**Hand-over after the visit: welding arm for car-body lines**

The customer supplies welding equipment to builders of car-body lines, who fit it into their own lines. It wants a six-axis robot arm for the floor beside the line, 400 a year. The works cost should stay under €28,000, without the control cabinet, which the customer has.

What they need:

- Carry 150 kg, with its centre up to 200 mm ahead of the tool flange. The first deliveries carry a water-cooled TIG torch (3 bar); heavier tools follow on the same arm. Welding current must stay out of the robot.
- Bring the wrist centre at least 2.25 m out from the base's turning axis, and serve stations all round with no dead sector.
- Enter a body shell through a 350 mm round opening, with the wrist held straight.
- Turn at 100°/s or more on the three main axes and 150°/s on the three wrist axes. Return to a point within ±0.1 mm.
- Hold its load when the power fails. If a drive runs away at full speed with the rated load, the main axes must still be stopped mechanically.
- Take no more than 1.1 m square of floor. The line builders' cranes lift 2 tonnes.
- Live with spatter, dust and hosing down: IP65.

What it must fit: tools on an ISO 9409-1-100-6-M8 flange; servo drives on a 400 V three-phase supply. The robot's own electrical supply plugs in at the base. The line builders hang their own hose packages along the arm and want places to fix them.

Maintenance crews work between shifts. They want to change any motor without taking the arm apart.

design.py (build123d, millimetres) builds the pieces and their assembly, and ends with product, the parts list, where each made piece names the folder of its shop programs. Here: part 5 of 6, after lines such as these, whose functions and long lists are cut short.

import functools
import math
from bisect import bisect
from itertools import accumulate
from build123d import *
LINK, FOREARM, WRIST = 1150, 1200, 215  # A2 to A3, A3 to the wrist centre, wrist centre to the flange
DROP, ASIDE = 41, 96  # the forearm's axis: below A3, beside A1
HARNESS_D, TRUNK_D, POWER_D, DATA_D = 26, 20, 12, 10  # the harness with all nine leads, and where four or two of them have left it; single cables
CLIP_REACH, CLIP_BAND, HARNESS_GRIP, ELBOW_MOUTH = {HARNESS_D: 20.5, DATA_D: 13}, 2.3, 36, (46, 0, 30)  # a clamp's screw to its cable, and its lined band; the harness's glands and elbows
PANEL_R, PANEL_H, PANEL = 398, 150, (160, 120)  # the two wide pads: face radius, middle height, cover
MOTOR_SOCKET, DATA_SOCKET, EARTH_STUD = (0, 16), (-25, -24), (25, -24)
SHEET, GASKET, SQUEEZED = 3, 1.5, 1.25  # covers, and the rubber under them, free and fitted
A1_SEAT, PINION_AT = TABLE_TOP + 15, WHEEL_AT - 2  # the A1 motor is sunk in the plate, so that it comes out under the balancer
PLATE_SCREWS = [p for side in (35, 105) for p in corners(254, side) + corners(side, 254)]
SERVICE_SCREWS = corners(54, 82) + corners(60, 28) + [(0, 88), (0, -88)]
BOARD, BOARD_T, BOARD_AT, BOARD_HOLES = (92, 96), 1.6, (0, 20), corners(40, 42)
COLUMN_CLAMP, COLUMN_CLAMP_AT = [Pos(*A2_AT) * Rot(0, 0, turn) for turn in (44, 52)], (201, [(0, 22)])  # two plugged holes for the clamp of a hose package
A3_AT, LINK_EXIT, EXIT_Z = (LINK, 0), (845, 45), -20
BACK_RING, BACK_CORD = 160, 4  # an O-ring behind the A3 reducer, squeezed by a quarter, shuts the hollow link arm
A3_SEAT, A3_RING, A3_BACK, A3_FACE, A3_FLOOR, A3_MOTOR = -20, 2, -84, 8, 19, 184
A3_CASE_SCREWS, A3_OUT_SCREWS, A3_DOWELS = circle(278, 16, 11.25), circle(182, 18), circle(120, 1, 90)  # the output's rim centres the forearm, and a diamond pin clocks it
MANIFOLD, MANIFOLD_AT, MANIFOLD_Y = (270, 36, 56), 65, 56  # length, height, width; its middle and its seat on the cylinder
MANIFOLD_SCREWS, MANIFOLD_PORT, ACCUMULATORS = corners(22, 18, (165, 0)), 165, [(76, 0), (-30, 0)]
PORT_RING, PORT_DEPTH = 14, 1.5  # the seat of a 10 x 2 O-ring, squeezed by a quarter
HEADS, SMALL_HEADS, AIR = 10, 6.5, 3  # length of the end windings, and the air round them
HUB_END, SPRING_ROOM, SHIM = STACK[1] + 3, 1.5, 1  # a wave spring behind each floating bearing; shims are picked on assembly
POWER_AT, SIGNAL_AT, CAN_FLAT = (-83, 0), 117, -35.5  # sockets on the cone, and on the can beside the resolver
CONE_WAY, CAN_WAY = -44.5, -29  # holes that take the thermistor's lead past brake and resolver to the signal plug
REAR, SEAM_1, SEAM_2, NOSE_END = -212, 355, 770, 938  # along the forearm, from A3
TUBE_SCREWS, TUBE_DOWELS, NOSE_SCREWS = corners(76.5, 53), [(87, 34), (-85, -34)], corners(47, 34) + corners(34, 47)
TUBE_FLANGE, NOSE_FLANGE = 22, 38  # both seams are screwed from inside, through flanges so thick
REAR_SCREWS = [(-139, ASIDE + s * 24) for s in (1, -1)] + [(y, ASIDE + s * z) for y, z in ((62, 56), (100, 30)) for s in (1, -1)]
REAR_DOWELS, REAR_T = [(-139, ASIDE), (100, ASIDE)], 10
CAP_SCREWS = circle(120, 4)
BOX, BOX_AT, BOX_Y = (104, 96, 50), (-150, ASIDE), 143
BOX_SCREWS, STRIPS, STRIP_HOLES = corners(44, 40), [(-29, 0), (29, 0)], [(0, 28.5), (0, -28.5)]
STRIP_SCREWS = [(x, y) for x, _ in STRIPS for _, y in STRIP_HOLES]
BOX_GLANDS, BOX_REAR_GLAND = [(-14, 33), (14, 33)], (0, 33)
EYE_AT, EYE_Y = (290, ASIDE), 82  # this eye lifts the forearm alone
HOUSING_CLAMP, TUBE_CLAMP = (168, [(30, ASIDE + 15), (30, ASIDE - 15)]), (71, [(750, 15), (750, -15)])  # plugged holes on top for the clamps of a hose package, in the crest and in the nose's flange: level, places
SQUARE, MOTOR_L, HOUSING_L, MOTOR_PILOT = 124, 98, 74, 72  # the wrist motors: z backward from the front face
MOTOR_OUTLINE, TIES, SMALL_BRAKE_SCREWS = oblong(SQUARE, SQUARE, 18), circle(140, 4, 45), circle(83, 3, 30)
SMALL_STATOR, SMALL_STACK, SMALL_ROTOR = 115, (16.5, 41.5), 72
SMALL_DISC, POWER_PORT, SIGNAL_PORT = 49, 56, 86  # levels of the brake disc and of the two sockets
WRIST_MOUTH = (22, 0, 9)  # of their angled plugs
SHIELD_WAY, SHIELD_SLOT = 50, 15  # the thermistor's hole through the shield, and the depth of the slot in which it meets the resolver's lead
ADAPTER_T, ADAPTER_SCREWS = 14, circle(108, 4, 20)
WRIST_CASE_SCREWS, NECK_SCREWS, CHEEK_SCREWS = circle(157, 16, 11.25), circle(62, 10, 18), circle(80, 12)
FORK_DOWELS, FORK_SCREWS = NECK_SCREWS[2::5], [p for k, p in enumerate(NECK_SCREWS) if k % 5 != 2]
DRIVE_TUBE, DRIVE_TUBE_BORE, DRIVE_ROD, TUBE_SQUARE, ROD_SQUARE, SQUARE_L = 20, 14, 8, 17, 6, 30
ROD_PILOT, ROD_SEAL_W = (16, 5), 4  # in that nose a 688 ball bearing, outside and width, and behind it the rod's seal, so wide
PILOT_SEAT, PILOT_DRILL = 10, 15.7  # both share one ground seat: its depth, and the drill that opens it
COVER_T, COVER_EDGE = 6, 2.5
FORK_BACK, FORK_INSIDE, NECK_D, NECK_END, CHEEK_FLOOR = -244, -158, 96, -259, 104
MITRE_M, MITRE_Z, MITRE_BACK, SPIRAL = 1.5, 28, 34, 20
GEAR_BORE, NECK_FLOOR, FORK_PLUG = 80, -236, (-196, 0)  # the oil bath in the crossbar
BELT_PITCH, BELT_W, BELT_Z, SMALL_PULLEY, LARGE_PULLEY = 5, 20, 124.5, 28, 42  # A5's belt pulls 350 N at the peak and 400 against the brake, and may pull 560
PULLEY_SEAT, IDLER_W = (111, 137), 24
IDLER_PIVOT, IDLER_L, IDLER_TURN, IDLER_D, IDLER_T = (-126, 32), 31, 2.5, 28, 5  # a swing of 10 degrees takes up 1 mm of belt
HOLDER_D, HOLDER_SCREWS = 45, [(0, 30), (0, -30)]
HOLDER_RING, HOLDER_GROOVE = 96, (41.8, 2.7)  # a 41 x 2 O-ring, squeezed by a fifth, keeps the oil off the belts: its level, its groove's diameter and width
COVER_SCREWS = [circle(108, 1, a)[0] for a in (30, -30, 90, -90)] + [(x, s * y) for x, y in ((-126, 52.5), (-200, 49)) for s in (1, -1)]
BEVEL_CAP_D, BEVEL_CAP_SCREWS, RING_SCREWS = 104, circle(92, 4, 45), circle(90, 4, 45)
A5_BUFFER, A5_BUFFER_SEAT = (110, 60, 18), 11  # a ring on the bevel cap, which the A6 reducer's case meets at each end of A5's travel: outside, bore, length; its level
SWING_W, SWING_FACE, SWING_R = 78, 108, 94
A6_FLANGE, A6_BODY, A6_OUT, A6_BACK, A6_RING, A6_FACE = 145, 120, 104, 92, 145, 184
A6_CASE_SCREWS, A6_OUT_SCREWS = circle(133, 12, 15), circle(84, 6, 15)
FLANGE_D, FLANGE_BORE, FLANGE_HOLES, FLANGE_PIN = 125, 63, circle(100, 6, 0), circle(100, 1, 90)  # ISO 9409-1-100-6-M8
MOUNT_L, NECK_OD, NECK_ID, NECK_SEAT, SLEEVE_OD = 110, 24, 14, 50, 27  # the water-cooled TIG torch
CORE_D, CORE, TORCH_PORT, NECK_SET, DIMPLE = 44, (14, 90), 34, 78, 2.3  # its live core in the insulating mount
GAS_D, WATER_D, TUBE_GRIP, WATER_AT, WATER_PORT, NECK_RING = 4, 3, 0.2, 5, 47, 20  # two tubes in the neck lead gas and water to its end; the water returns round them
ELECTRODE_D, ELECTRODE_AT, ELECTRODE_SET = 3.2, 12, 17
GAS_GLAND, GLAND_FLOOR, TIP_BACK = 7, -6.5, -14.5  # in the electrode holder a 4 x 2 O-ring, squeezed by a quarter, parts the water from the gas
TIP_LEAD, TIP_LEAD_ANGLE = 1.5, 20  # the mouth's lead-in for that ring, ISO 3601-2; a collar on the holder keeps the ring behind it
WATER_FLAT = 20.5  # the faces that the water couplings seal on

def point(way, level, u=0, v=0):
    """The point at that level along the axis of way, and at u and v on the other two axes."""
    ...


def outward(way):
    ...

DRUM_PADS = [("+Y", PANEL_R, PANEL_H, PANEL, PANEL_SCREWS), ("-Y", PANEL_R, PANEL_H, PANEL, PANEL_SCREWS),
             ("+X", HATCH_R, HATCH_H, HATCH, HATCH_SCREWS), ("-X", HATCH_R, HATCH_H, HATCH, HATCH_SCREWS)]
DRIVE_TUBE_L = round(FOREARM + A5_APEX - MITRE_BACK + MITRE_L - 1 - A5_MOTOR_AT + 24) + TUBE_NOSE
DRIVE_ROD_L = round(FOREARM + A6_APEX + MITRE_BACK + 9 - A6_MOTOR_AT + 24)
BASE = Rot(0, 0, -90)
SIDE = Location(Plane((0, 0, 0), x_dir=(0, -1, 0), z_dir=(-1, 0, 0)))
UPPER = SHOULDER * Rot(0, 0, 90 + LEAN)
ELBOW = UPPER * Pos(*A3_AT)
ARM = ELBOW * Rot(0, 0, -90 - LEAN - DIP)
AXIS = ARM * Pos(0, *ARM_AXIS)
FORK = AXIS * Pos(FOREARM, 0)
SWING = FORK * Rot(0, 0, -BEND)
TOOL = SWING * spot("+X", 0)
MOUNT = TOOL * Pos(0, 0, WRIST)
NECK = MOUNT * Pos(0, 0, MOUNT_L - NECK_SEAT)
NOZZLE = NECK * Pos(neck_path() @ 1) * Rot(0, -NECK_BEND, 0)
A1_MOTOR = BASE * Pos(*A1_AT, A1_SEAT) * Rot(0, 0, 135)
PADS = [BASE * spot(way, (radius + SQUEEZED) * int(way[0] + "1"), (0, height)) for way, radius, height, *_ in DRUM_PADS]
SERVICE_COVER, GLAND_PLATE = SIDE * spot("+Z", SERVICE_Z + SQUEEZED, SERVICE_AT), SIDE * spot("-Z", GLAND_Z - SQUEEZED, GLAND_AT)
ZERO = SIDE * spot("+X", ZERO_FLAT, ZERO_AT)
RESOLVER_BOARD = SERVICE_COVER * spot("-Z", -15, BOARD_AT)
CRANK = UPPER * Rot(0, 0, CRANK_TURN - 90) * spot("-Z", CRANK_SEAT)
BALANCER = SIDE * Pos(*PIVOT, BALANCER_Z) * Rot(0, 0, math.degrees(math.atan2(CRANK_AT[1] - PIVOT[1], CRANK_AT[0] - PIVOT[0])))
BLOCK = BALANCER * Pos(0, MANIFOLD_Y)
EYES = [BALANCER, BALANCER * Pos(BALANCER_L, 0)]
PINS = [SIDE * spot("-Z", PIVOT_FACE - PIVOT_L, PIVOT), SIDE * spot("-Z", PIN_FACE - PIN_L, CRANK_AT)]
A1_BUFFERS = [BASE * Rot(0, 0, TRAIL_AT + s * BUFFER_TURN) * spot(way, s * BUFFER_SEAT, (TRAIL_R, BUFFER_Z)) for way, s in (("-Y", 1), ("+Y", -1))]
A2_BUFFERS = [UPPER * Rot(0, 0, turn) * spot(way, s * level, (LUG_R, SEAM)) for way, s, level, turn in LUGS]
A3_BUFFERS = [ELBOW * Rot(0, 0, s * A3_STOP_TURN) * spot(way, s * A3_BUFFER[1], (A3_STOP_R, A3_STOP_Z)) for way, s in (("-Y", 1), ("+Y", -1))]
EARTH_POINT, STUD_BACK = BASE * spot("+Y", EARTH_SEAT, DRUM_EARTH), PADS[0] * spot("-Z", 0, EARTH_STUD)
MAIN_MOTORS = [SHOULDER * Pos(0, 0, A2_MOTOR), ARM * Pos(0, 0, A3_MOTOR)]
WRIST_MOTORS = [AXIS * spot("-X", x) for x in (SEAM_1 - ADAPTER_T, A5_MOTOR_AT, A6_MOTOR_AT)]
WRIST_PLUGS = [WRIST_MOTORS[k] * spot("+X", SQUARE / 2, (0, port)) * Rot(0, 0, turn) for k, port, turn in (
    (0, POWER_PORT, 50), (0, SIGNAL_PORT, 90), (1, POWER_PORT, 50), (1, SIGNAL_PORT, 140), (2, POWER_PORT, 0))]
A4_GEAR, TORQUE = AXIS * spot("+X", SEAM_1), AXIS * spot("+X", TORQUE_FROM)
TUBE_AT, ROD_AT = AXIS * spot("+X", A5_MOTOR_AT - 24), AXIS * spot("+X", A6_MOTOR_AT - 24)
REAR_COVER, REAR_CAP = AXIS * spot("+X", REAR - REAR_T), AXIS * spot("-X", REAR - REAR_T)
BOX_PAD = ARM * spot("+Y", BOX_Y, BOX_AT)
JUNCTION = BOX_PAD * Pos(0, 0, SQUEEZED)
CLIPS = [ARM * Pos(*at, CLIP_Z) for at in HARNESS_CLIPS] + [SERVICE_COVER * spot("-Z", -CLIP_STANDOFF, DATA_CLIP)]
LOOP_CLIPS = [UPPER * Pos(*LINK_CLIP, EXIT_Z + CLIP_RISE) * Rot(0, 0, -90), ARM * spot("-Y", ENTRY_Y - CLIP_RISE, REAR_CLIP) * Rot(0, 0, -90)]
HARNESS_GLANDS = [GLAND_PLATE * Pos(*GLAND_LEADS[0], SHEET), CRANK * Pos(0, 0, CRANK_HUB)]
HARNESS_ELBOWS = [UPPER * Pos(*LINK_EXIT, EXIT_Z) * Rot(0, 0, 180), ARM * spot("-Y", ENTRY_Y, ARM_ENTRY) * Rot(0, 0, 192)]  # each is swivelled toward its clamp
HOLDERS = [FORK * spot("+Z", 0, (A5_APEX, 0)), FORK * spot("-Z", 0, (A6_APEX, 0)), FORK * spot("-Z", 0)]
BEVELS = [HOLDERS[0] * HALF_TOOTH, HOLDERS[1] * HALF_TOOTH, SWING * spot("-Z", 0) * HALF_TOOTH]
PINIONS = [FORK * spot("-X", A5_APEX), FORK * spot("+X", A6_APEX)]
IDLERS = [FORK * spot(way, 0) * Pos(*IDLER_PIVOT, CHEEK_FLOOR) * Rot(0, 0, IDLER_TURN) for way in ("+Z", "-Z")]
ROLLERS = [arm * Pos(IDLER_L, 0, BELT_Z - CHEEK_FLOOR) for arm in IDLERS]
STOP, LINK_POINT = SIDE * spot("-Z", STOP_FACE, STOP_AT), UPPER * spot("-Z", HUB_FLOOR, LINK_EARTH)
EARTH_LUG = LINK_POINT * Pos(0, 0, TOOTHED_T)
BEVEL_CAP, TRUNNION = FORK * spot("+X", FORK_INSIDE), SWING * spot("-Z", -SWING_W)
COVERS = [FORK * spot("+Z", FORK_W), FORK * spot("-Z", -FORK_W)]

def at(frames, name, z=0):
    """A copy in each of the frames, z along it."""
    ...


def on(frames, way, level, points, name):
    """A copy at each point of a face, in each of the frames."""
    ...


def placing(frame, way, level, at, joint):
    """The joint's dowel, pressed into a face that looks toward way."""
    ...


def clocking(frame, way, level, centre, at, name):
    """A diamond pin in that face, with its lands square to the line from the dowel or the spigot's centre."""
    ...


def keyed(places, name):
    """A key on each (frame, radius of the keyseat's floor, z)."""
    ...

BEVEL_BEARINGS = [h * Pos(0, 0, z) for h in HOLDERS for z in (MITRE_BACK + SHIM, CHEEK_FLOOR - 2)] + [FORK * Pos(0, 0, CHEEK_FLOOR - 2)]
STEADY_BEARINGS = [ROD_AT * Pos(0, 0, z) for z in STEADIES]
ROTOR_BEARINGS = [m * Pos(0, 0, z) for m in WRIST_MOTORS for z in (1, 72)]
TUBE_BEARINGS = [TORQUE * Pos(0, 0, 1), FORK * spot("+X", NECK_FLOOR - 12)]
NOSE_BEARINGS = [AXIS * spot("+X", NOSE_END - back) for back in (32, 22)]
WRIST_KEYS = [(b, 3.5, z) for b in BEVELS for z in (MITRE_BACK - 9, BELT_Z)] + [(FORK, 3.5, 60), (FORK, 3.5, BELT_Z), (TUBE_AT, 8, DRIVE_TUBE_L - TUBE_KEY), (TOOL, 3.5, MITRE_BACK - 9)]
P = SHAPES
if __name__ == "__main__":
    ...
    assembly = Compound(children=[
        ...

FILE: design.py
        *at(PINS, "Retainer screw", 5),  # Retainer screw
        BALANCER * P["Balancer cylinder"],  # Balancer cylinder-1
        EYES[1] * P["Balancer rod"],  # Balancer rod-1
        *at(EYES[:1], "Pivot bearing inner"),  # Pivot bearing inner
        *at(EYES[:1], "Pivot bearing outer"),  # Pivot bearing outer
        *at(EYES[1:], "Eye bearing inner"),  # Eye bearing inner
        *at(EYES[1:], "Eye bearing outer"),  # Eye bearing outer
        *on(BLOCK, "+Y", PORT_DEPTH / 2, [(MANIFOLD_PORT, 0)], "Port O-ring"),  # Port O-ring
        BLOCK * P["Manifold"],  # Manifold-1
        *on(BLOCK, "+Y", MANIFOLD[1] - 9, MANIFOLD_SCREWS, "Manifold screw"),  # Manifold screw
        *on(BLOCK, "+Y", MANIFOLD[1], ACCUMULATORS, "Accumulator"),  # Accumulator
        *on(BLOCK, "+Y", MANIFOLD[1] + 192, ACCUMULATORS[:1], "Gauge"),  # Gauge
        *on(BLOCK, "+Y", MANIFOLD[1] + 192, ACCUMULATORS[1:], "Pressure switch"),  # Pressure switch
        *on(BLOCK, "-X", MANIFOLD_AT - MANIFOLD[0] / 2, [(10, 0)], "Fill valve"),  # Fill valve
        *on(BLOCK, "+X", MANIFOLD_AT + MANIFOLD[0] / 2, [(10, 0)], "Manifold plug"),  # Manifold plug
        ELBOW * P["A3 reducer case"],  # A3 reducer case-1
        ARM * P["A3 reducer output"],  # A3 reducer output-1
        ARM * Pos(0, 0, A3_FACE - 2) * P["A3 reducer input"],  # A3 reducer input-1
        ELBOW * Pos(0, 0, A3_SEAT - 12) * P["A3 O-ring"],  # A3 O-ring-1
        ELBOW * Pos(0, 0, A3_BACK - 0.375 * BACK_CORD) * P["Link O-ring"],  # Link O-ring-1
        *on(ELBOW, "+Z", A3_RING - 10.5, A3_CASE_SCREWS, "A3 case screw"),  # A3 case screw
        ARM * P["Arm housing"],  # Arm housing-1
        clocking(ARM, "-Z", A3_FACE, (0, 0), *A3_DOWELS, "Elbow dowel"),  # Elbow dowel-1
        *on(ARM, "+Z", A3_FLOOR, A3_OUT_SCREWS, "Arm washer"),  # Arm washer
        *on(ARM, "+Z", A3_FLOOR + 2.5, A3_OUT_SCREWS, "Arm screw"),  # Arm screw
        *on(ARM, "+Y", EYE_Y, [EYE_AT], "Eye bolt"),  # Eye bolt
        *on(ARM, "+Y", *HOUSING_CLAMP, "Forearm blanking screw"),  # Forearm blanking screw
        *on(AXIS, "+Y", *TUBE_CLAMP, "Forearm blanking screw"),  # Forearm blanking screw
        BOX_PAD * P["Box gasket"],  # Box gasket-1
        JUNCTION * P["Junction box"],  # Junction box-1
        *on(JUNCTION, "+Z", BOX[2] - 6, BOX_SCREWS, "Box screw"),  # Box screw
        *on(BOX_PAD, "+Z", 0, STRIPS, "Terminal strip"),  # Terminal strip
        *on(BOX_PAD, "+Z", 4, STRIP_SCREWS, "Terminal screw"),  # Terminal screw
        *on(JUNCTION, "-X", -BOX[0] / 2, [BOX_REAR_GLAND], "Cable gland"),  # Cable gland
        *on(JUNCTION, "-Y", -BOX[1] / 2, BOX_GLANDS, "Cable gland"),  # Cable gland
        REAR_COVER * P["Rear cover"],  # Rear cover-1
        placing(ARM, "-X", REAR, REAR_DOWELS[0], "Arm"),  # Arm dowel-1
        clocking(ARM, "-X", REAR, *REAR_DOWELS, "Arm diamond pin"),  # Arm diamond pin-1
        *on(ARM, "-X", REAR - REAR_T, REAR_SCREWS, "Rear screw"),  # Rear screw
        REAR_CAP * P["Rear cap"],  # Rear cap-1
        *on(REAR_CAP, "+Z", 10.5, CAP_SCREWS, "Cap screw"),  # Cap screw
        *at([REAR_CAP], "Cable gland", 54),  # Cable gland
        *at(WRIST_MOTORS, "Wrist motor housing"),  # Wrist motor housing
        *at(WRIST_MOTORS, "Wrist motor shield"),  # Wrist motor shield
        *at(WRIST_MOTORS, "Wrist stator"),  # Wrist stator
        *at(WRIST_MOTORS, "Wrist rotor"),  # Wrist rotor
        WRIST_MOTORS[0] * P["A4 rotor shaft"],  # A4 rotor shaft-1
        WRIST_MOTORS[1] * P["A5 rotor shaft"],  # A5 rotor shaft-1
        WRIST_MOTORS[2] * P["A6 rotor shaft"],  # A6 rotor shaft-1
        *at(ROTOR_BEARINGS, "Rotor bearing inner"),  # Rotor bearing inner
        *at(ROTOR_BEARINGS, "Rotor bearing outer"),  # Rotor bearing outer
        *at(WRIST_MOTORS, "Wrist brake"),  # Wrist brake
        *at(WRIST_MOTORS, "Wrist brake disc"),  # Wrist brake disc
        *at(WRIST_MOTORS, "Wrist brake shim", SMALL_DISC - SHIM),  # Wrist brake shim
        *at(WRIST_PLUGS[::2], "Wrist plug"),  # Wrist plug
        *at(WRIST_PLUGS[1::2], "Wrist signal plug"),  # Wrist signal plug
        *on(WRIST_MOTORS, "+Z", MOTOR_L - 12, SMALL_BRAKE_SCREWS, "Wrist brake screw"),  # Wrist brake screw
        *at(WRIST_MOTORS, "Wrist resolver stator"),  # Wrist resolver stator
        *at(WRIST_MOTORS, "Wrist resolver rotor"),  # Wrist resolver rotor
        *on(WRIST_MOTORS[0], "+Z", MOTOR_L, TIES, "Tie screw"),  # Tie screw
        *on(WRIST_MOTORS[1], "-Z", 5.5, TIES, "Long tie screw"),  # Long tie screw
        *keyed([(WRIST_MOTORS[0], 13.2, -ADAPTER_T - 19.5)], "A4 key"),  # A4 key
        A4_GEAR * Pos(0, 0, -ADAPTER_T) * P["Motor adapter"],  # Motor adapter-1
        *on(A4_GEAR, "-Z", 6.5 - ADAPTER_T, ADAPTER_SCREWS, "Adapter screw"),  # Adapter screw
        A4_GEAR * P["A4 reducer case"],  # A4 reducer case-1
        A4_GEAR * P["A4 reducer output"],  # A4 reducer output-1
        A4_GEAR * P["A4 reducer input"],  # A4 reducer input-1
        *on(A4_GEAR, "-Z", 6.5, WRIST_CASE_SCREWS, "Wrist case screw"),  # Wrist case screw
        AXIS * P["Arm tube"],  # Arm tube-1
        placing(AXIS, "+X", SEAM_1, TUBE_DOWELS[0], "Arm"),  # Arm dowel-2
        clocking(AXIS, "+X", SEAM_1, *TUBE_DOWELS, "Arm diamond pin"),  # Arm diamond pin-2
        *on(AXIS, "-X", SEAM_1 - TUBE_FLANGE, TUBE_SCREWS, "Tube washer"),  # Tube washer
        *on(AXIS, "-X", SEAM_1 - TUBE_FLANGE - 2.5, TUBE_SCREWS, "Tube screw"),  # Tube screw
        AXIS * P["Arm nose"],  # Arm nose-1
        *on(AXIS, "-X", SEAM_2 - NOSE_FLANGE, NOSE_SCREWS, "Nose washer"),  # Nose washer
        *on(AXIS, "-X", SEAM_2 - NOSE_FLANGE - 1.6, NOSE_SCREWS, "Nose screw"),  # Nose screw
        *at(NOSE_BEARINGS, "Nose bearing inner"),  # Nose bearing inner
        *at(NOSE_BEARINGS, "Nose bearing outer"),  # Nose bearing outer
        *on(AXIS, "-X", NOSE_END - 1, [(0, 0)], "Nose seal"),  # Nose seal
        TORQUE * P["Torque tube"],  # Torque tube-1
        *on(A4_GEAR, "-Z", 15, FORK_SCREWS, "Torque tube screw"),  # Torque tube screw
        *at(TUBE_BEARINGS, "Tube bearing inner"),  # Tube bearing inner
        *at(TUBE_BEARINGS, "Tube bearing outer"),  # Tube bearing outer
        TUBE_AT * P["Drive tube"],  # Drive tube-1
        ROD_AT * P["Drive rod"],  # Drive rod-1
        *at(STEADY_BEARINGS, "Steady bearing inner"),  # Steady bearing inner
        *at(STEADY_BEARINGS, "Steady bearing outer"),  # Steady bearing outer
        *at(STEADY_BEARINGS, "Steady sleeve"),  # Steady sleeve
        *at([TUBE_AT], "Rod seal", DRIVE_TUBE_L - PILOT_SEAT),  # Rod seal
        *at([TUBE_AT], "Rod pilot bearing inner", DRIVE_TUBE_L - ROD_PILOT[1]),  # Rod pilot bearing inner
        *at([TUBE_AT], "Rod pilot bearing outer", DRIVE_TUBE_L - ROD_PILOT[1]),  # Rod pilot bearing outer
        *on(FORK, "+X", NECK_FLOOR - 19.5, [(0, 0)], "Tube seal"),  # Tube seal
        FORK * P["Fork"],  # Fork-1
        *on(FORK, "+X", FORK_BACK - 17, [(0, 0)], "Wrist collar"),  # Wrist collar
        *on(FORK, "+X", NECK_FLOOR, [(0, 0)], "Neck ring"),  # Neck ring
        *on(FORK, "+X", NECK_FLOOR + SHEET, FORK_SCREWS, "Neck screw"),  # Neck screw
        placing(TORQUE, "-Z", 0, FORK_DOWELS[0], "Fork"),  # Fork dowel-1
        clocking(TORQUE, "-Z", 0, *FORK_DOWELS, "Fork diamond pin"),  # Fork diamond pin-1
        placing(FORK, "+X", NECK_END + 3, FORK_DOWELS[0], "Fork"),  # Fork dowel-2
        clocking(FORK, "+X", NECK_END + 3, *FORK_DOWELS, "Fork diamond pin"),  # Fork diamond pin-2
        PINIONS[0] * P["Tube mitre gear"],  # Tube mitre gear-1
        PINIONS[1] * P["Rod mitre gear"],  # Rod mitre gear-1
        TOOL * P["Input mitre gear"],  # Input mitre gear-1
        *at(BEVELS, "Mitre gear"),  # Mitre gear
        *at(PINIONS[:1], "Tube shim", MITRE_BACK),  # Tube shim
        *at(PINIONS[1:], "Rod shim", MITRE_BACK),  # Rod shim
        *at(BEVELS + [TOOL], "Bevel shim", MITRE_BACK),  # Bevel shim
        *at([BEVEL_CAP], "Rod bearing inner", 6.5),  # Rod bearing inner
        *at([BEVEL_CAP], "Rod bearing outer", 6.5),  # Rod bearing outer
        *keyed([(ROD_AT, DRIVE_ROD / 2 - 1.8, DRIVE_ROD_L - 18)], "Rod key"),  # Rod key
        BEVEL_CAP * P["Bevel cap"],  # Bevel cap-1
        *on(BEVEL_CAP, "+Z", 5.5, BEVEL_CAP_SCREWS, "Bevel cap screw"),  # Bevel cap screw
        BEVEL_CAP * Pos(0, 0, A5_BUFFER_SEAT) * P["A5 buffer"],  # A5 buffer-1
        *at(HOLDERS, "Bevel holder"),  # Bevel holder
        *at(HOLDERS, "Holder O-ring", HOLDER_RING),  # Holder O-ring
        *on(HOLDERS, "+Z", CHEEK_FLOOR + 6, HOLDER_SCREWS, "Holder screw"),  # Holder screw
        *at(BEVELS, "Bevel shaft"),  # Bevel shaft
        *at(BEVEL_BEARINGS, "Bevel bearing inner"),  # Bevel bearing inner
        *at(BEVEL_BEARINGS, "Bevel bearing outer"),  # Bevel bearing outer
        *at(HOLDERS, "Bevel spring", CHEEK_FLOOR - 2 - SPRING_ROOM),  # Bevel spring
        *on(HOLDERS, "-Z", MITRE_BACK + 18, [(0, 0)], "Bevel seal"),  # Bevel seal
        *keyed(WRIST_KEYS, "Wrist key"),  # Wrist key
        *at(BEVELS[:2], "Small pulley", BELT_Z),  # Small pulley
        *at([FORK, BEVELS[2]], "Large pulley", BELT_Z),  # Large pulley
        FORK * Pos(0, 0, BELT_Z) * P["A5 belt"],  # A5 belt-1
        HOLDERS[2] * Pos(0, 0, BELT_Z) * P["A6 belt"],  # A6 belt-1
        *at(IDLERS, "Idler arm"),  # Idler arm
        *at(IDLERS, "Idler screw", IDLER_T),  # Idler screw
        *at(ROLLERS, "Idler bearing inner", -IDLER_W / 2),  # Idler bearing inner
        *at(ROLLERS, "Idler bearing outer", -IDLER_W / 2),  # Idler bearing outer
        FORK * P["Pilot bush"],  # Pilot bush-1
        FORK * P["A5 input shaft"],  # A5 input shaft-1
        *at(COVERS, "Cheek cover"),  # Cheek cover
        *on(COVERS, "+Z", COVER_T, COVER_SCREWS, "Cheek cover screw"),  # Cheek cover screw
        SWING * P["A5 reducer case"],  # A5 reducer case-1
        FORK * P["A5 reducer output"],  # A5 reducer output-1
        FORK * P["A5 reducer input"],  # A5 reducer input-1
        *on(FORK, "+Z", CHEEK_FLOOR, CHEEK_SCREWS, "Cheek screw"),  # Cheek screw
        SWING * P["Swing housing"],  # Swing housing-1
        *on(SWING, "+Z", SWING_W - 6.5, WRIST_CASE_SCREWS, "Wrist case screw"),  # Wrist case screw
        *at([TRUNNION], "Trunnion bearing inner", -12),  # Trunnion bearing inner
        *at([TRUNNION], "Trunnion bearing outer", -12),  # Trunnion bearing outer
        TRUNNION * P["Trunnion ring"],  # Trunnion ring-1
        *on(TRUNNION, "-Z", 10, [(0, 0)], "Trunnion seal"),  # Trunnion seal
        *on(TRUNNION, "+Z", 11, RING_SCREWS, "Ring screw"),  # Ring screw
        TOOL * P["A6 reducer case"],  # A6 reducer case-1
        TOOL * P["A6 reducer output"],  # A6 reducer output-1
        TOOL * P["A6 reducer input"],  # A6 reducer input-1
        *on(TOOL, "+Z", A6_RING - 16, A6_CASE_SCREWS, "A6 case screw"),  # A6 case screw
        TOOL * P["Tool flange"],  # Tool flange-1
        *on(TOOL, "+Z", WRIST - 15, A6_OUT_SCREWS, "Flange screw"),  # Flange screw
        *on(MOUNT, "+Z", -9, FLANGE_PIN, "Flange dowel"),  # Flange dowel
        MOUNT * P["Torch mount"],  # Torch mount-1
        *on(MOUNT, "+Z", 8, FLANGE_HOLES, "Torch washer"),  # Torch washer
        *on(MOUNT, "+Z", 9.6, FLANGE_HOLES, "Torch screw"),  # Torch screw
        MOUNT * P["Torch core"],  # Torch core-1
        *on(MOUNT, "-X", -17, [(0, TORCH_PORT)], "Torch socket"),  # Torch socket
        *on(MOUNT, "+Y", WATER_FLAT, [(0, WATER_PORT)], "Water coupling"),  # Water coupling
        *on(MOUNT, "-Y", -WATER_FLAT, [(0, WATER_PORT)], "Water coupling"),  # Water coupling
        *at([NECK], "Neck O-ring", -PORT_DEPTH / 2),  # Neck O-ring
        NECK * P["Neck sleeve"],  # Neck sleeve-1
        NECK * P["Gas tube"],  # Gas tube-1
        NECK * Pos(0, WATER_AT) * P["Water tube"],  # Water tube-1
        NECK * P["Torch neck"],  # Torch neck-1
        *on(MOUNT, "+X", NECK_OD / 2 - DIMPLE + 12, [(0, NECK_SET)], "Neck set screw"),  # Neck set screw
        NOZZLE * P["Electrode holder"],  # Electrode holder-1
        *at([NOZZLE], "Gas O-ring", GLAND_FLOOR - 1),  # Gas O-ring
        *at([NOZZLE], "Tip O-ring", -TIP_LEAD - 1),  # Tip O-ring
        *on(NOZZLE, "-Z", TIP_BACK, [(0, 0)], "Gland ring"),  # Gland ring
        *at([NOZZLE], "Electrode", ELECTRODE_AT),  # Electrode
        *on(NOZZLE, "+X", ELECTRODE_D / 2 + 6, [(0, ELECTRODE_SET)], "Electrode set screw"),  # Electrode set screw
        NOZZLE * P["Gas nozzle"],  # Gas nozzle-1
    ])

    def c(*names):
        """All copies of the named pieces; a name with numbers picks those copies."""
        count = lambda name: sum(child.label == name for child in assembly.children)
        return [f"{n[0]}-{k}" if isinstance(n, tuple) else f"{n}-{k}" for n in names for k in (n[1:] if isinstance(n, tuple) else range(1, count(n) + 1))]

    def pins(*joints):
        """The dowels and diamond pins of those joints."""
        return c(*(f"{joint} {kind}" for joint in joints for kind in ("dowel", "diamond pin")))

    def share(k, of, *names):
        """The copies that belong to the k-th of several equal units."""
        return [copy for name in names for every in [c(name)] for copy in every[k * len(every) // of:(k + 1) * len(every) // of]]

    def where(frame, *p):
        return [round(v, 3) for v in (frame * Pos(*p)).position]

    def toward(frame, way):
        return [round(v, 6) for v in (frame * Pos(outward(way))).position - frame.position]

    def put(copies, frame=None, way="+Z", travel=60):
        return {"put": [copies] if isinstance(copies, str) else copies} | ({"from": toward(frame, way), "travel": travel} if frame else {})

    def group(name, *steps_):
        return {"group": name, "steps": list(steps_)}

    def hinge(name, parent, child, frame, way="+Z", level=0, limits=None):
        return {"name": name, "type": "hinge", "on": parent, "moves": child, "at": where(frame, point(way, level)), "axis": toward(frame, way)} | ({"range": limits} if limits else {})

    MAIN_FIXED = ("Main stator", "Motor bearing outer", "Motor shield", "Motor seal", "Shield screw", "Main brake", "Brake screw", "Main resolver stator", "Motor can", "Can screw", "Power plug", "Signal plug", "Cone screw")
    MAIN_TURNING = ("Main rotor", "Rotor hub", "Motor bearing inner", "Main brake disc", "Main brake shim", "Main resolver rotor", "Motor key", "Brake key")
    WRIST_TURNING = ("Wrist rotor", "Rotor bearing inner", "Wrist brake disc", "Wrist brake shim", "Wrist resolver rotor")
    CONES, SHAFTS, ROTOR_SHAFTS = c("Shoulder motor cone", "Elbow motor cone"), c("A2 shaft", "A3 shaft"), c("A4 rotor shaft", "A5 rotor shaft", "A6 rotor shaft")
    PULLEYS = c("Small pulley", ("Large pulley", 2))
    PAD_SCREWS = [0, *accumulate(len(screws) for *_, screws in DRUM_PADS)]
    cartridge = lambda k: [f"Bevel shaft-{k + 1}", f"Mitre gear-{k + 1}", f"Bevel shim-{k + 1}", PULLEYS[k], *c(("Bevel bearing inner", 2 * k + 1, 2 * k + 2), ("Wrist key", 2 * k + 1, 2 * k + 2))]
    both = lambda name, k: [f"{name} inner-{k}", f"{name} outer-{k}"]
    unit = lambda axis: c(*(f"{axis} reducer {part}" for part in ("case", "output", "input")))

    def main_motor(k):
        m, one = MAIN_MOTORS[k], lambda *names: share(k, 2, *names)
        return group(f"main motor {k + 1}", put(CONES[k]), put(both("Motor bearing", 2 * k + 2), m, "-Z", 80), put(one("Main stator"), m, "-Z", 80),
                     group(f"main rotor {k + 1}", put(SHAFTS[k]), put(one("Rotor hub"), m, "-Z", 280), put(one("Main rotor"), m, "-Z", 280)), put(f"@main rotor {k + 1}", m, "-Z", 160),
                     put(both("Motor bearing", 2 * k + 1), m, "-Z", 240), put(f"Motor spring-{k + 1}", m, "-Z", 240), put(one("Motor shield"), m, "-Z", 240), put(one("Shield screw"), m, "-Z", 30), put(one("Motor seal"), m, "-Z", 240),
                     put(one("Main brake shim"), m), put(one("Motor key", "Brake key"), m, "+X", 20), put(one("Main brake"), m, "+Z", 80), put(one("Brake screw"), m), put(one("Main brake disc"), m), put(one("Main resolver rotor"), m),
                     group(f"can {k + 1}", put(one("Motor can")), put(one("Main resolver stator"), m, "-Z", 80), put(one("Signal plug"), m, "-Y", 20)), put(f"@can {k + 1}", m, "+Z", 80),
                     put(one("Can screw"), m), put(one("Power plug"), m))

    def wrist_motor(k):
        m, one = WRIST_MOTORS[k], lambda *names: share(k, 3, *names)
        return group(f"wrist motor {k + 1}", put(one("Wrist motor shield")), put(both("Rotor bearing", 2 * k + 2), m, "-Z", 30), put(one("Wrist brake"), m, "-Z", 30), put(one("Wrist brake screw"), m), put(one("Wrist resolver stator"), m),
                     group(f"wrist rotor {k + 1}", put(ROTOR_SHAFTS[k]), put(one("Wrist rotor"), m, "+Z", 100), put(one("Wrist brake shim"), m), put(one("Wrist brake disc"), m), put(both("Rotor bearing", 2 * k + 1), m, "-Z")),
                     put(f"@wrist rotor {k + 1}", m, "-Z"), put(one("Wrist resolver rotor"), m),  # the brake's gap is gauged before the housing hides it
                     group(f"wrist stator {k + 1}", put(one("Wrist motor housing")), put(f"Motor spring-{k + 3}", m, "+Z", 90), put(one("Wrist stator"), m, "+Z", 80)), put(f"@wrist stator {k + 1}", m, "-Z", 140),
                     put(one("Wrist plug") + c("Wrist signal plug")[k:k + 1], m, "+X", 20))

    def bevel_unit(k):
        b = BEVELS[k]
        return group(f"bevel unit {k + 1}", put(f"Bevel holder-{k + 1}"), put(f"Holder O-ring-{k + 1}", b, "-Z", 80), put(f"Bevel seal-{k + 1}", b, "-Z", 30), put(both("Bevel bearing", 2 * k + 1), b, "-Z", 20), put(f"Bevel shaft-{k + 1}", b, "+Z", 110),
                     put(f"Bevel spring-{k + 1}", b), put(both("Bevel bearing", 2 * k + 2), b), put(f"Bevel shim-{k + 1}", b, "-Z", 30), put(c(("Wrist key", 2 * k + 1, 2 * k + 2)), b, "+X", 10), put(f"Mitre gear-{k + 1}", b, "-Z", 30))

    def glanded(cover, *pairs):
        """Glands from outside a cover, and their nuts from inside."""
        return put([f"{name} gland-{k}" for name, k in pairs], cover), put([f"{name} gland nut-{k}" for name, k in pairs], cover, "-Z")

    order = [
        put("Floor plate-1"), put(pins("Foot"), BASE),
        group("base", put("Base drum-1"), {"put": ["Drain pipe-1"], "path": [[0, 0, -13], where(BASE, 0, 110, 0), [0, 0, -300]]}, put("Oil plug-1", BASE, "-Y"),
              put("Foot ring-1", BASE, "-Z"), put(c("Drum screw"), BASE, "-Z")), put("@base", BASE), put(c("Foot bolt"), BASE),
        *(put(copy, frame) for copy, frame in zip(c("Panel gasket", "Hatch gasket"), PADS)),
        *(put(copy, EARTH_POINT) for copy in c(("Lug washer", 2), ("Earth lug", 2, 3), ("Lug screw", 2))),
        group("panel", put("Connector panel-1"), put("Motor socket-1", PADS[0]), put(c("Socket screw"), PADS[0], "-Z"), put("Data socket-1", PADS[0]), put("Data socket nut-1", PADS[0], "-Z"),
              *(put(copy, STUD_BACK) for copy in c(("Stud washer", 1), "Stud lug", "Earth screw")), *(put(copy, PADS[0]) for copy in c(("Stud washer", 2), "Earth nut"))), put("@panel", PADS[0]),
        *(put(copy, frame) for copy, frame in zip(c("Side panel", "Hatch"), PADS[1:])), *(put(c("Panel screw")[a:b], frame) for a, b, frame in zip(PAD_SCREWS, PAD_SCREWS[1:], PADS)),
        put("Cable sleeve-1", BASE, "+Z", 220), put(unit("A1"), BASE, "+Z", 280), put(c("Carrier screw"), BASE, "+Z", 180), put("A1 O-ring-1", BASE), put("Rim seal-1", BASE, "+Z", 100),

        group("turntable", put("Turntable-1"), *(put(copy, frame, "+Z", 30) for copy, frame in zip(c("A1 buffer"), A1_BUFFERS)), group("trailing stop", put("Trailing stop-1"), put(c("Stop post"), BASE)),
              put("@trailing stop", BASE, "-Z", 100), put("Stop rail-1", BASE, "-Z"), put(c("Rail screw"), BASE, "-Z")),
        put("@turntable", BASE, "+Z", 140), put(c("Turntable screw"), BASE, "+Z", 120), put("A1 wheel-1", BASE, "+Z", 100), put(c("Wheel screw"), BASE), put(pins("Plate"), BASE),
        group("column", put("Column plate-1"), put("Sleeve seal-1", BASE), put(pins("Column"), BASE), put("Column-1", BASE), put(c("Column screw"), BASE, "-Z", 100)),
        put("@column", BASE, "+Z", 100), put("Breather-1", BASE, "+Z", 150),
        *({"put": [copy], "path": [[0, 0, 62], where(BASE, 2 * x, 2 * y, 0)]} for copy, (x, y) in zip(c("Plate screw"), PLATE_SCREWS)),
        group("gland plate", put("Gland plate-1"), *glanded(GLAND_PLATE, ("Harness", 1), ("Power", 1), ("Signal", 1), ("Signal", 2))),
        put("Gland gasket-1", GLAND_PLATE), put("@gland plate", GLAND_PLATE), put(c("Cover screw")[len(SERVICE_SCREWS):], GLAND_PLATE),
        group("A1 drive", put(c("A1 motor", "A1 rotor")), put("A1 key-1", A1_MOTOR, "+X", 20), put("A1 pinion-1", A1_MOTOR, "-Z", 90), put("Pinion set screw-1", A1_MOTOR, "-X", 20)),
        {"put": ["@A1 drive"], "path": [[0, 0, A1_SEAT - PINION_AT + 1], where(BASE, 0, 320, 0)]},  # in service too, with the link arm lowered
        {"put": c("A1 motor screw"), "path": [[0, 0, 282], where(BASE, 0, 400, 0)]},
        group("service cover", put("Service cover-1"), put(c("Standoff"), SERVICE_COVER, "-Z"), put(c(("Board screw", 1, 2, 3, 4)), SERVICE_COVER), put("Resolver board-1", SERVICE_COVER, "-Z"),
              put(c(("Board screw", 5, 6, 7, 8)), SERVICE_COVER, "-Z"), *glanded(SERVICE_COVER, ("Power", 2), ("Signal", 3)),
              put("Clip standoff-1", CLIPS[2]), put("Clip screw-4", SERVICE_COVER), put("Data clip-1", CLIPS[2]), put("Clip screw-3", CLIPS[2])),
        put("Service gasket-1", SERVICE_COVER), put("@service cover", SERVICE_COVER), put(c("Cover screw")[:len(SERVICE_SCREWS)], SERVICE_COVER),
        *(put(copy, SIDE * frame, "+X", 20) for copy, frame in zip(c("Column blanking screw"), COLUMN_CLAMP)), put("Stop pin-1", STOP, "+Z", 90), put("Zero bar-1", ZERO), put(c("Zero bar screw"), ZERO),
        group("A2 gear", put(unit("A2")), put("A2 O-ring-1", SIDE)), put("@A2 gear", SIDE, "-Z", 130), put(c("A2 case screw"), SIDE, "-Z"),
        main_motor(0), put("@main motor 1", SIDE, "+Z", 130), put(share(0, 2, "Cone screw"), SIDE),
        group("link arm", put("Link arm-1"), put(c("Link dowel"), SIDE), *(put(copy, frame, "+Z", 30) for copy, frame in zip(c("A2 buffer", "A3 buffer"), A2_BUFFERS + A3_BUFFERS)), put("Harness elbow-1", SIDE),
              put("Harness clip-3", SIDE), put("Clip screw-5", SIDE), put(c("Blanking screw")[:4], UPPER, "-Y", 20), put(c("Blanking screw")[4:], UPPER, "-Z", 20)),
        put("@link arm", SIDE, "-Z", 90), put(c("Link screw"), SIDE, "-Z", 120), *(put(f"{name}-1", EARTH_LUG, "+Z", 80) for name in ("Lug washer", "Earth lug", "Lug screw")),
        put(pins("Crank"), CRANK), put("Crank disc-1", CRANK), put(c("Crank screw"), CRANK), put("Harness gland-2", CRANK),
        put("Link O-ring-1", SIDE, "+Z", 100), group("A3 gear", put(unit("A3")), put("A3 O-ring-1", SIDE, "-Z", 80)), put("@A3 gear", SIDE, "+Z", 100), put(c("A3 case screw"), SIDE),
        group("arm housing", put("Arm housing-1"), put(c("Elbow dowel"), SIDE, "-Z")), put("@arm housing", SIDE),
        put(c("Arm washer"), SIDE, "+Z", 210), put(c("Arm screw"), SIDE, "+Z", 210), put(c(("Harness clip", 1, 2)), SIDE, "+Z", 210), put(c(("Clip screw", 1, 2)), SIDE, "+Z", 210),
        put("Eye bolt-1", ARM, "+Y"), *(put(copy, ARM, "-Y", 30) for copy in ("Harness elbow-2", "Harness clip-4", "Clip screw-6")), put(pins("Arm")[1::2], ARM, "+X"),
        group("front arm", put("Arm tube-1"), put("Oil plug-4", AXIS, "-Z"), put("Arm nose-1", AXIS, "+X"), put(c("Nose washer"), AXIS, "-X", 400), put(c("Nose screw"), AXIS, "-X", 460),
              group("A4 gear", put(unit("A4")), group("torque tube", put("Torque tube-1"), put(both("Tube bearing", 1), AXIS, "-X"), put(pins("Fork")[::2], AXIS, "-X")),
                    put("@torque tube", AXIS, "+X"), put(c("Torque tube screw"), AXIS, "-X", 80)),
              put("@A4 gear", AXIS, "-X", 620), put(share(0, 2, "Wrist case screw"), AXIS, "-X"), put("Motor adapter-1", AXIS, "-X"), put(c("Adapter screw"), AXIS, "-X"),
              group("A4 motor", wrist_motor(0), put("@wrist motor 1"), put("A4 key-1", WRIST_MOTORS[0], "+X", 20)), put("@A4 motor", AXIS, "-X"), put(c("Tie screw"), AXIS, "-X", 130),
              put(both("Nose bearing", 1), AXIS, "+X"), put(both("Nose bearing", 2), AXIS, "+X"), put("Nose seal-1", AXIS, "+X"), put(pins("Fork")[1::2], AXIS, "+X")),
        put("@front arm", AXIS, "+X", 150), *({"put": share(k, 2, "Tube washer"), "path": [where(Location((0, 0, 0), AXIS.orientation), *move) for move in ((-60, 0, 0), (0, 0, inward), (-560, 0, 0))]} for k, inward in enumerate((-3, 3))),
        put(c("Tube screw"), AXIS, "-X", 620), put(pins("Arm")[::2], AXIS, "-X"), put(c("Forearm blanking screw"), ARM, "+Y", 20),
        group("rear motors", put("Rear cover-1"), put("Rear cap-1", REAR_CAP), put(c("Cap screw"), REAR_CAP),  # its spigot centres the stack before the tie screws clamp it
              wrist_motor(2), put("@wrist motor 3", AXIS, "+X"), wrist_motor(1), put("@wrist motor 2", AXIS, "+X"), put(c("Long tie screw"), AXIS, "+X", 220)),
        put("@rear motors", AXIS, "-X", 230), put(c("Rear screw"), AXIS, "-X"), put("Cable gland-4", REAR_CAP),
        main_motor(1), put("@main motor 2", SIDE, "+Z", 240), put(share(1, 2, "Cone screw"), SIDE),
        put(c("Terminal strip"), JUNCTION), put(c("Terminal screw"), JUNCTION), put("Box gasket-1", JUNCTION), put("Junction box-1", JUNCTION), put(c("Box screw"), JUNCTION), put("Cable gland-1", JUNCTION, "-X", 20),
        put(c(("Cable gland", 2, 3)), JUNCTION, "-Y", 20),
        group("fork", put("Fork-1"), put("Wrist collar-1", AXIS, "-X"), put("Tube seal-1", AXIS, "+X", 120), put(both("Tube bearing", 2), AXIS, "+X", 120), put("Oil plug-2", FORK, "-Y")),
        put("@fork", AXIS, "+X"), put("Neck ring-1", AXIS, "+X", 120), put(c("Neck screw"), AXIS, "+X", 130),
        group("drive shafts", put("Drive tube-1"), put("Wrist key-9", TUBE_AT, "+X", 10), put("Tube mitre gear-1", AXIS, "+X", 40), put("Tube shim-1", AXIS, "-X", 1100),
              group("drive rod", put("Drive rod-1"), put("Rod seal-1", AXIS, "-X", 1200),
                    *(step for k in (4, 3, 2, 1) for step in (put(both("Steady bearing", k), AXIS, "-X", 1100), put(f"Steady sleeve-{k}", AXIS, "-X", 1100)))),
              put("@drive rod", AXIS, "+X", 1220), put(both("Rod pilot bearing", 1), AXIS, "+X", 80),  # seal and bearing go home under a sleeve, before the rod's gear is in its way
              put("Rod key-1", ROD_AT, "+X", 10), put("Rod mitre gear-1", AXIS, "+X", 40), put("Rod shim-1", AXIS, "+X", 20)), put("@drive shafts", AXIS, "+X", 1220),
        put(both("Rod bearing", 1), AXIS, "+X", 30), put("Bevel cap-1", AXIS, "+X", 40), put(c("Bevel cap screw"), AXIS, "+X", 30), put("A5 buffer-1", AXIS, "+X", 30),
        group("swing", put("Swing housing-1"), put(unit("A5"), SWING), put(share(1, 2, "Wrist case screw"), SWING), put(both("Trunnion bearing", 1), TRUNNION), put("Trunnion ring-1", TRUNNION),
              put(c("Ring screw"), TRUNNION), put("Trunnion seal-1", TRUNNION), put("Oil plug-3", SWING, "-Y"),
              group("A6 gear", put(unit("A6")), put("Bevel shim-4", TOOL, "-Z", 30), put("Wrist key-10", TOOL, "+X", 10), put("Input mitre gear-1", TOOL, "-Z", 30)), put("@A6 gear", TOOL, "+Z", 120), put(c("A6 case screw"), TOOL)),
        put("@swing", AXIS, "+X", 200),
        group("A5 input", put("Pilot bush-1"), put(both("Bevel bearing", 7), FORK), put("A5 input shaft-1", FORK, "+Z", 80), put(c(("Wrist key", 7, 8)), FORK, "+X", 10)), put("@A5 input", FORK, "+Z", 100), put(c("Cheek screw"), FORK),
        *(step for k in range(3) for step in (bevel_unit(k), put(f"@bevel unit {k + 1}", HOLDERS[k], "+Z", 130), put(share(k, 3, "Holder screw"), HOLDERS[k]), put(PULLEYS[k], HOLDERS[k], "+Z", 30))),
        put("Large pulley-1", FORK, "+Z", 30), *({"put": [copy], "in_place": "wound"} for copy in c("A5 belt", "A6 belt")),  # endless, and hooked on while slack
        *(step for k, arm in enumerate(IDLERS) for step in (group(f"idler {k + 1}", put(f"Idler arm-{k + 1}"), put(both("Idler bearing", k + 1), arm, "+Z", 30)), put(f"@idler {k + 1}", arm), put(f"Idler screw-{k + 1}", arm))),
        *(step for k, cover in enumerate(COVERS) for step in (put(f"Cheek cover-{k + 1}", cover), put(share(k, 2, "Cheek cover screw"), cover))),
        put("Tool flange-1", TOOL), put(c("Flange screw"), TOOL), put("Flange dowel-1", TOOL),
        group("balancer", put(c("Balancer cylinder", "Balancer rod")), put(both("Pivot bearing", 1), BLOCK), put(both("Eye bearing", 1), BLOCK), put("Port O-ring-1", BLOCK, "+Y"), put("Manifold-1", BLOCK, "+Y"), put(c("Manifold screw"), BLOCK, "+Y"), put(c("Accumulator"), BLOCK, "+Y"), put(c("Gauge", "Pressure switch"), BLOCK, "+Y"),
              put("Fill valve-1", BLOCK, "-X"), put("Manifold plug-1", BLOCK, "+X")), put("@balancer", CRANK, "+Z", 120), put(c("Pin retainer"), CRANK), put(c("Retainer screw"), CRANK),
        group("torch", put("Torch mount-1"), put("Torch core-1", TOOL, "-Z", 110)), put("@torch", TOOL), put(c("Torch washer"), TOOL), put(c("Torch screw"), TOOL), put("Torch socket-1", TOOL, "-X"),
        put("Water coupling-1", TOOL, "+Y"), put("Water coupling-2", TOOL, "-Y"), put("Neck O-ring-1", TOOL, "+Z", 70),
        group("neck", put("Torch neck-1"), {"put": ["Neck sleeve-1"], "along": "Torch neck-1"}, *({"put": [copy], "in_place": "threaded"} for copy in c("Gas tube", "Water tube"))),
        put("@neck", TOOL, "+Z", 70), put("Neck set screw-1", TOOL, "+X", 30),
        group("tip", put("Electrode holder-1"), put("Gas O-ring-1", NOZZLE, "-Z", 20), put("Gland ring-1", NOZZLE, "-Z", 20), put("Tip O-ring-1", NOZZLE, "-Z", 20)), put("@tip", NOZZLE),
        put("Electrode-1", NOZZLE), put("Electrode set screw-1", NOZZLE, "+X", 20), put("Gas nozzle-1", NOZZLE, "+Z", 100)]

    bodies = {
        "base": c("Floor plate"),
        "column": c("A1 reducer case", "A1 O-ring", "Turntable", "Turntable screw", "Plate dowel", "Plate diamond pin", "Column plate", "Plate screw", "Sleeve seal", "Breather", "A1 motor", "A1 motor screw", "Column dowel", "Column diamond pin", "Column",
                    "Column screw", "Service gasket", "Gland gasket", "Service cover", "Gland plate", "Cover screw", "Standoff", "Resolver board", "Board screw", "Clip standoff", "Data clip", ("Clip screw", 3, 4),
                    ("Harness gland", 1), "Power gland", "Signal gland", "Harness gland nut", "Power gland nut", "Signal gland nut", "Stop rail", "Rail screw", "A1 buffer", "Pivot bearing inner", ("Motor spring", 1),
                    "Column blanking screw", "Stop pin", "Zero bar", "Zero bar screw", "A2 reducer case", "A2 O-ring", "A2 case screw", "Shoulder motor cone") + share(0, 2, *MAIN_FIXED, "Pin retainer", "Retainer screw"),
        "link arm": c("A2 reducer output", "Link arm", "Link screw", "Link dowel", "Blanking screw", ("Harness gland", 2), ("Harness elbow", 1), ("Harness clip", 3), ("Clip screw", 5), "A2 buffer", "A3 buffer",
                      ("Lug washer", 1), ("Earth lug", 1), ("Lug screw", 1), "Link O-ring", "Eye bearing inner",
                      "Crank dowel", "Crank diamond pin", "Crank disc", "Crank screw", "A3 reducer case", "A3 O-ring", "A3 case screw") + share(1, 2, "Pin retainer", "Retainer screw"),
        "trailing stop": c("Trailing stop", "Stop post"),
        "forearm": c("A3 reducer output", "Arm housing", "Arm screw", "Eye bolt", "Forearm blanking screw", ("Harness elbow", 2), "Box gasket", "Junction box", "Box screw", "Terminal strip", "Terminal screw", "Cable gland", "Rear cover", "Arm dowel", "Arm diamond pin",
                     "Elbow dowel", "Arm washer", "Tube washer", "Nose washer", ("Oil plug", 4), ("Harness clip", 1, 2, 4), ("Clip screw", 1, 2, 6), "Wrist plug", "Wrist signal plug", ("Motor spring", 2, 3, 4, 5),
                     "Rear screw", "Rear cap", "Cap screw", "Wrist motor housing", "Wrist motor shield", "Wrist stator", "Rotor bearing outer", "Wrist brake", "Wrist brake screw", "Wrist resolver stator", "Tie screw",
                     "Long tie screw", "Motor adapter", "Adapter screw", "A4 reducer case", "Arm tube", "Tube screw", "Arm nose", "Nose screw", "Nose bearing outer", "Nose seal", "Elbow motor cone")
        + share(1, 2, *MAIN_FIXED) + share(0, 2, "Wrist case screw"),
        "fork": c("A4 reducer output", "Torque tube", "Torque tube screw", "Nose bearing inner", "Tube bearing outer", "Fork", "Wrist collar", "Neck screw", "Fork dowel", "Fork diamond pin", "Bevel cap", "Bevel cap screw", "A5 buffer", "Bevel holder", "Holder screw",
                  "Bevel bearing outer", "A5 belt", "A6 belt", "Idler arm", "Idler screw", "Idler bearing inner", "Pilot bush", "Cheek cover", "Cheek cover screw", "A5 reducer output", "Cheek screw", "Trunnion bearing inner",
                  "Holder O-ring", "Neck ring", "Tube seal", "Bevel seal", "Bevel spring", "Rod bearing outer", ("Oil plug", 2)),
        "swing": c("Swing housing", "A5 reducer case", "Trunnion bearing outer", "Trunnion ring", "Trunnion seal", "Ring screw", "A6 reducer case", "A6 case screw", ("Oil plug", 3)) + share(1, 2, "Wrist case screw"),
        "flange": c("A6 reducer output", "Tool flange", "Flange screw", "Flange dowel", "Torch mount", "Torch washer", "Torch screw", "Torch core", "Torch socket", "Neck O-ring", "Torch neck", "Neck set screw",
                    "Water coupling", "Neck sleeve", "Gas tube", "Water tube", "Electrode holder", "Gas O-ring", "Tip O-ring", "Gland ring", "Electrode", "Electrode set screw", "Gas nozzle"),
        "A1 wheel": c("A1 reducer input", "A1 wheel", "Wheel screw"),
        "A1 rotor": c("A1 rotor", "A1 key", "A1 pinion", "Pinion set screw"),
        "A2 rotor": c("A2 shaft", "A2 reducer input") + share(0, 2, *MAIN_TURNING),
        "A3 rotor": c("A3 shaft", "A3 reducer input") + share(1, 2, *MAIN_TURNING),
        "A4 rotor": c("A4 rotor shaft", "A4 key", "A4 reducer input") + share(0, 3, *WRIST_TURNING),
        "A5 rotor": c("A5 rotor shaft", "Drive tube", "Tube bearing inner", "Tube mitre gear", "Tube shim", ("Wrist key", 9), "Steady bearing outer", "Steady sleeve", "Rod seal", "Rod pilot bearing outer") + share(1, 3, *WRIST_TURNING),
        "A6 rotor": c("A6 rotor shaft", "Drive rod", "Steady bearing inner", "Rod mitre gear", "Rod shim", "Rod key", "Rod bearing inner", "Rod pilot bearing inner") + share(2, 3, *WRIST_TURNING),
        "A5 cross shaft": cartridge(0), "A6 cross shaft": cartridge(1), "A6 transfer shaft": cartridge(2),
        "A5 input": c("A5 reducer input", "A5 input shaft", ("Large pulley", 1), ("Wrist key", 7, 8), ("Bevel bearing inner", 7)),
        "A6 input": c("A6 reducer input", "Input mitre gear", ("Bevel shim", 4), ("Wrist key", 10)),
        "A5 idler": ["Idler bearing outer-1"], "A6 idler": ["Idler bearing outer-2"],
        "cylinder": c("Balancer cylinder", "Pivot bearing outer", "Port O-ring", "Manifold", "Manifold screw", "Accumulator", "Gauge", "Pressure switch", "Fill valve", "Manifold plug"),
        "piston rod": c("Balancer rod", "Eye bearing outer")}

    twice = lambda copies: [copy for copy in copies for _ in (1, 2)]
    pressed = [
        (pins("Foot"), c("Floor plate") * 2), (pins("Plate"), c("Turntable") * 2), (pins("Column"), c("Column plate") * 2), (pins("Arm"), c("Arm housing") * 4), (c("Flange dowel"), c("Tool flange")),
        (pins("Crank"), c("Link arm") * 2), (pins("Fork"), c("Torque tube") * 4), (c("Link dowel", "Elbow dowel"), c("Link arm", "Arm housing")),
        (c("Stop pin", "Stop post"), c("Column") + twice(c("Trailing stop"))),
        (c("Pivot bearing outer", "Eye bearing outer"), c("Balancer cylinder", "Balancer rod")), (c("Sleeve seal", "Pilot bush", "Nose seal", "Trunnion seal"), c("Column plate", "Fork", "Arm nose", "Trunnion ring")),
        (c("Tube seal", "Rod seal", "Bevel seal"), c("Fork", "Drive tube", "Bevel holder")), (c("Steady sleeve"), c("Drive tube") * 4),
        (c("Rotor hub", "Main brake disc"), SHAFTS * 2), (c("Motor seal"), c("Motor shield")), (c("Motor bearing inner"), twice(SHAFTS)), (c("Rotor bearing inner"), twice(ROTOR_SHAFTS)), (c("Wrist brake disc"), ROTOR_SHAFTS),
        (c("Nose bearing inner", "Nose bearing outer", "Trunnion bearing outer"), twice(c("Torque tube", "Arm nose")) + c("Swing housing")), (c("Tube bearing outer"), c("Torque tube", "Fork")),
        (c("Bevel bearing inner"), twice(c("Bevel shaft")) + c("A5 input shaft")), (c("Neck sleeve", "Gas tube", "Water tube"), c("Torch neck") + c("Torch core") * 2)]
    # Each fast shaft has one locating bearing, whose outer ring is bonded in a slip fit, and one that floats on a wave spring.
    # Gears and pulleys drive by their keys and bear on their shims; retaining compound keeps them there.
    # Every screw goes in with thread-locking sealant, and faces without a gasket get flange sealant.
    # A1's wheel dips in oil that is filled and checked at the breather and drained behind the side panel; the wrist's two baths are turned plug up to fill and plug down to drain
    bonded = [(c("Mitre gear", "Rod mitre gear", "Input mitre gear", "Tube mitre gear"), c("Bevel shaft", "Drive rod", "A6 reducer input", "Drive tube")), (PULLEYS + ["Large pulley-1"], c("Bevel shaft", "A5 input shaft")),
              (c(("Tube bearing inner", 2), "Rod bearing inner", "Idler bearing inner"), c("Drive tube", "Drive rod", "Idler arm")), (c("Steady bearing inner", "Steady bearing outer"), c("Drive rod") * 4 + c("Steady sleeve")),
              (c("Motor bearing outer")[1::2] + c("Rotor bearing outer")[1::2] + c("Bevel bearing outer")[::2] + c("Rod bearing outer"), CONES + c("Wrist motor shield", "Bevel holder", "Pilot bush", "Bevel cap")),
              (c("Cable sleeve", "Rim seal", "Wrist collar", "Torch core"), c("Base drum", "Base drum", "Fork", "Torch mount")), (c("A5 buffer"), c("Bevel cap")), (c("Rod pilot bearing outer"), c("Drive tube")),
              (c("Main stator", "Main rotor", "Main resolver stator", "Main resolver rotor"), CONES + c("Rotor hub", "Motor can") + SHAFTS),
              (c("Wrist stator", "Wrist rotor", "Wrist resolver stator", "Wrist resolver rotor"), c("Wrist motor housing") + ROTOR_SHAFTS + c("Wrist motor shield") + ROTOR_SHAFTS)]

    def cable(d, *way, finish="black rubber"):
        """way: (body, frame, point, direction) along it."""
        unit_way = lambda frame, v: [round(a, 4) for a in ((frame * Pos(*v)).position - frame.position).normalized()]
        return {"d": d, "finish": finish, "through": [[body_, where(frame, *p), unit_way(frame, v)] for body_, frame, p, v in way]}

    UP, DOWN, AHEAD, BACK, FAR, NEAR = (0, 1, 0), (0, -1, 0), (1, 0, 0), (-1, 0, 0), (0, 0, 1), (0, 0, -1)
    column, forearm = (lambda p, v, body_=body_, frame=frame: (body_, frame, p, v) for body_, frame in (("column", SIDE), ("forearm", ARM)))
    link = lambda p, v: ("link arm", UPPER, p, v)
    gripped = lambda body_, gland, way=1, height=24: [(body_, gland, (0, 0, z), (0, 0, way)) for z in (-8, height)[::way]]
    clipped = lambda body_, clip, d, way=UP: (body_, clip, (CLIP_REACH[d], 0, d / 2 + CLIP_BAND), way)
    up_the_sleeve = lambda u, v: [("base", BASE, (u, v, 290), FAR), ("column", BASE, (u, v, 620), FAR)]
    from_socket = lambda u: [*(("base", PADS[0], (u, MOTOR_SOCKET[1], z), NEAR) for z in (-16, -46)), ("base", BASE, (u, 140, PANEL_H - MOTOR_SOCKET[1]), DOWN), *up_the_sleeve(u, 0)]
    plugged = lambda at, way=FAR: ("column", RESOLVER_BOARD, (*at, BOARD_T + 6), way)
    out_of_box = lambda k: [("forearm", JUNCTION, (STRIPS[k][0] * 0.7, 14, 21), (0, -1, 0.6))] + [("forearm", JUNCTION, (BOX_GLANDS[k][0], -y, BOX_GLANDS[k][1]), DOWN) for y in (44, 68)]
    into_housing = lambda side, z: [forearm((BOX_AT[0] + side * 16, BOX_Y + 24, z), (-side, -0.3, 0)), forearm((BOX_AT[0], BOX_Y - 2, z), DOWN), forearm((BOX_AT[0], BOX_Y - 40, z), DOWN)]
    wrist_plug = lambda k: ("forearm", WRIST_PLUGS[k], WRIST_MOUTH, BACK)
    off_harness = lambda x: ("forearm", CLIPS[1], (CLIP_REACH[HARNESS_D] + x, 7, 18), (0.3, 1, 0.3))
    lugged = lambda lug, way: ("base", lug, (17, 0, 3.2), way)
    main_thermistor = [((0, -70, 44), UP), ((0, CONE_WAY - 5, 44), UP), ((0, CONE_WAY, 49), FAR), ((0, CONE_WAY - 1, 94), FAR), ((0, CONE_WAY + 4, 99.5), UP),
                       ((0, CAN_WAY - 4, 99.5), UP), ((0, CAN_WAY + 1, 104), FAR), ((0, CAN_WAY + 1, 112), FAR), ((0, CAN_FLAT + 3, SIGNAL_AT), DOWN)]
    wrist_thermistor = lambda k: [("forearm", WRIST_MOTORS[k], (SHIELD_WAY, 0, z), FAR) for z in (SMALL_STACK[1] + SMALL_HEADS, MOTOR_L - SHIELD_SLOT - 1)]
    SHEATH = "#55595e plastic"
    cables = [
        cable(TRUNK_D, *from_socket(0), column((-18, 738, 61), (-0.6, 0.8, 0.3)), column((-78, 795, 51), (-0.7, 0.5, -0.6)), ("column", HARNESS_GLANDS[0], (3, 0, -8), FAR), finish=SHEATH),  # power and brakes of A3 to A6
        cable(HARNESS_D, *gripped("column", HARNESS_GLANDS[0], 1, HARNESS_GRIP),  # the harness, over A2 and through the link arm
              column((-2, 798, -198), (0.6, -0.2, -0.7)), column((120, 869, -366), (0.4, 0.9, -0.1)), *gripped("link arm", HARNESS_GLANDS[1], -1, HARNESS_GRIP),
              link((23, 0, -137), (1, 0, 1)), link((78, 0, -114), AHEAD), link((230, 0, -112), AHEAD), link((LINK_EXIT[0] - 80, LINK_EXIT[1], -108), AHEAD), link((LINK_EXIT[0] - 23, LINK_EXIT[1], -85), (1, 0, 1)),
              ("link arm", HARNESS_ELBOWS[0], (0, 0, -8), FAR), finish=SHEATH),
        cable(HARNESS_D, ("link arm", HARNESS_ELBOWS[0], ELBOW_MOUTH, AHEAD), clipped("link arm", LOOP_CLIPS[0], HARNESS_D, DOWN),  # over A3: 1440 of corrugated conduit between two clamps, of which the range takes up 1320
              link((485, -90, 12), BACK), link((340, 55, 20), UP), link((485, 200, 28), AHEAD), forearm((-134, -354, 38), (-0.55, 0.85, 0)), forearm((-138, -252, 40), (0.5, 0.9, 0)),
              clipped("forearm", LOOP_CLIPS[1], HARNESS_D), ("forearm", HARNESS_ELBOWS[1], ELBOW_MOUTH, BACK), finish=SHEATH),
        cable(HARNESS_D, ("forearm", HARNESS_ELBOWS[1], (0, 0, -8), NEAR), *(clipped("forearm", clip, HARNESS_D) for clip in CLIPS[:2]), finish=SHEATH),  # up the forearm's floor
        cable(TRUNK_D, clipped("forearm", CLIPS[1], HARNESS_D), forearm((0, 78, 84), (-1, 0, 0.35)), forearm((-90, 50, ASIDE), BACK),  # and without A4's leads to the junction box
              forearm((BOX_AT[0], 110, ASIDE), UP), forearm((BOX_AT[0] - 3.5, BOX_Y + 24, ASIDE), (-0.2, 1, 0)), finish=SHEATH),
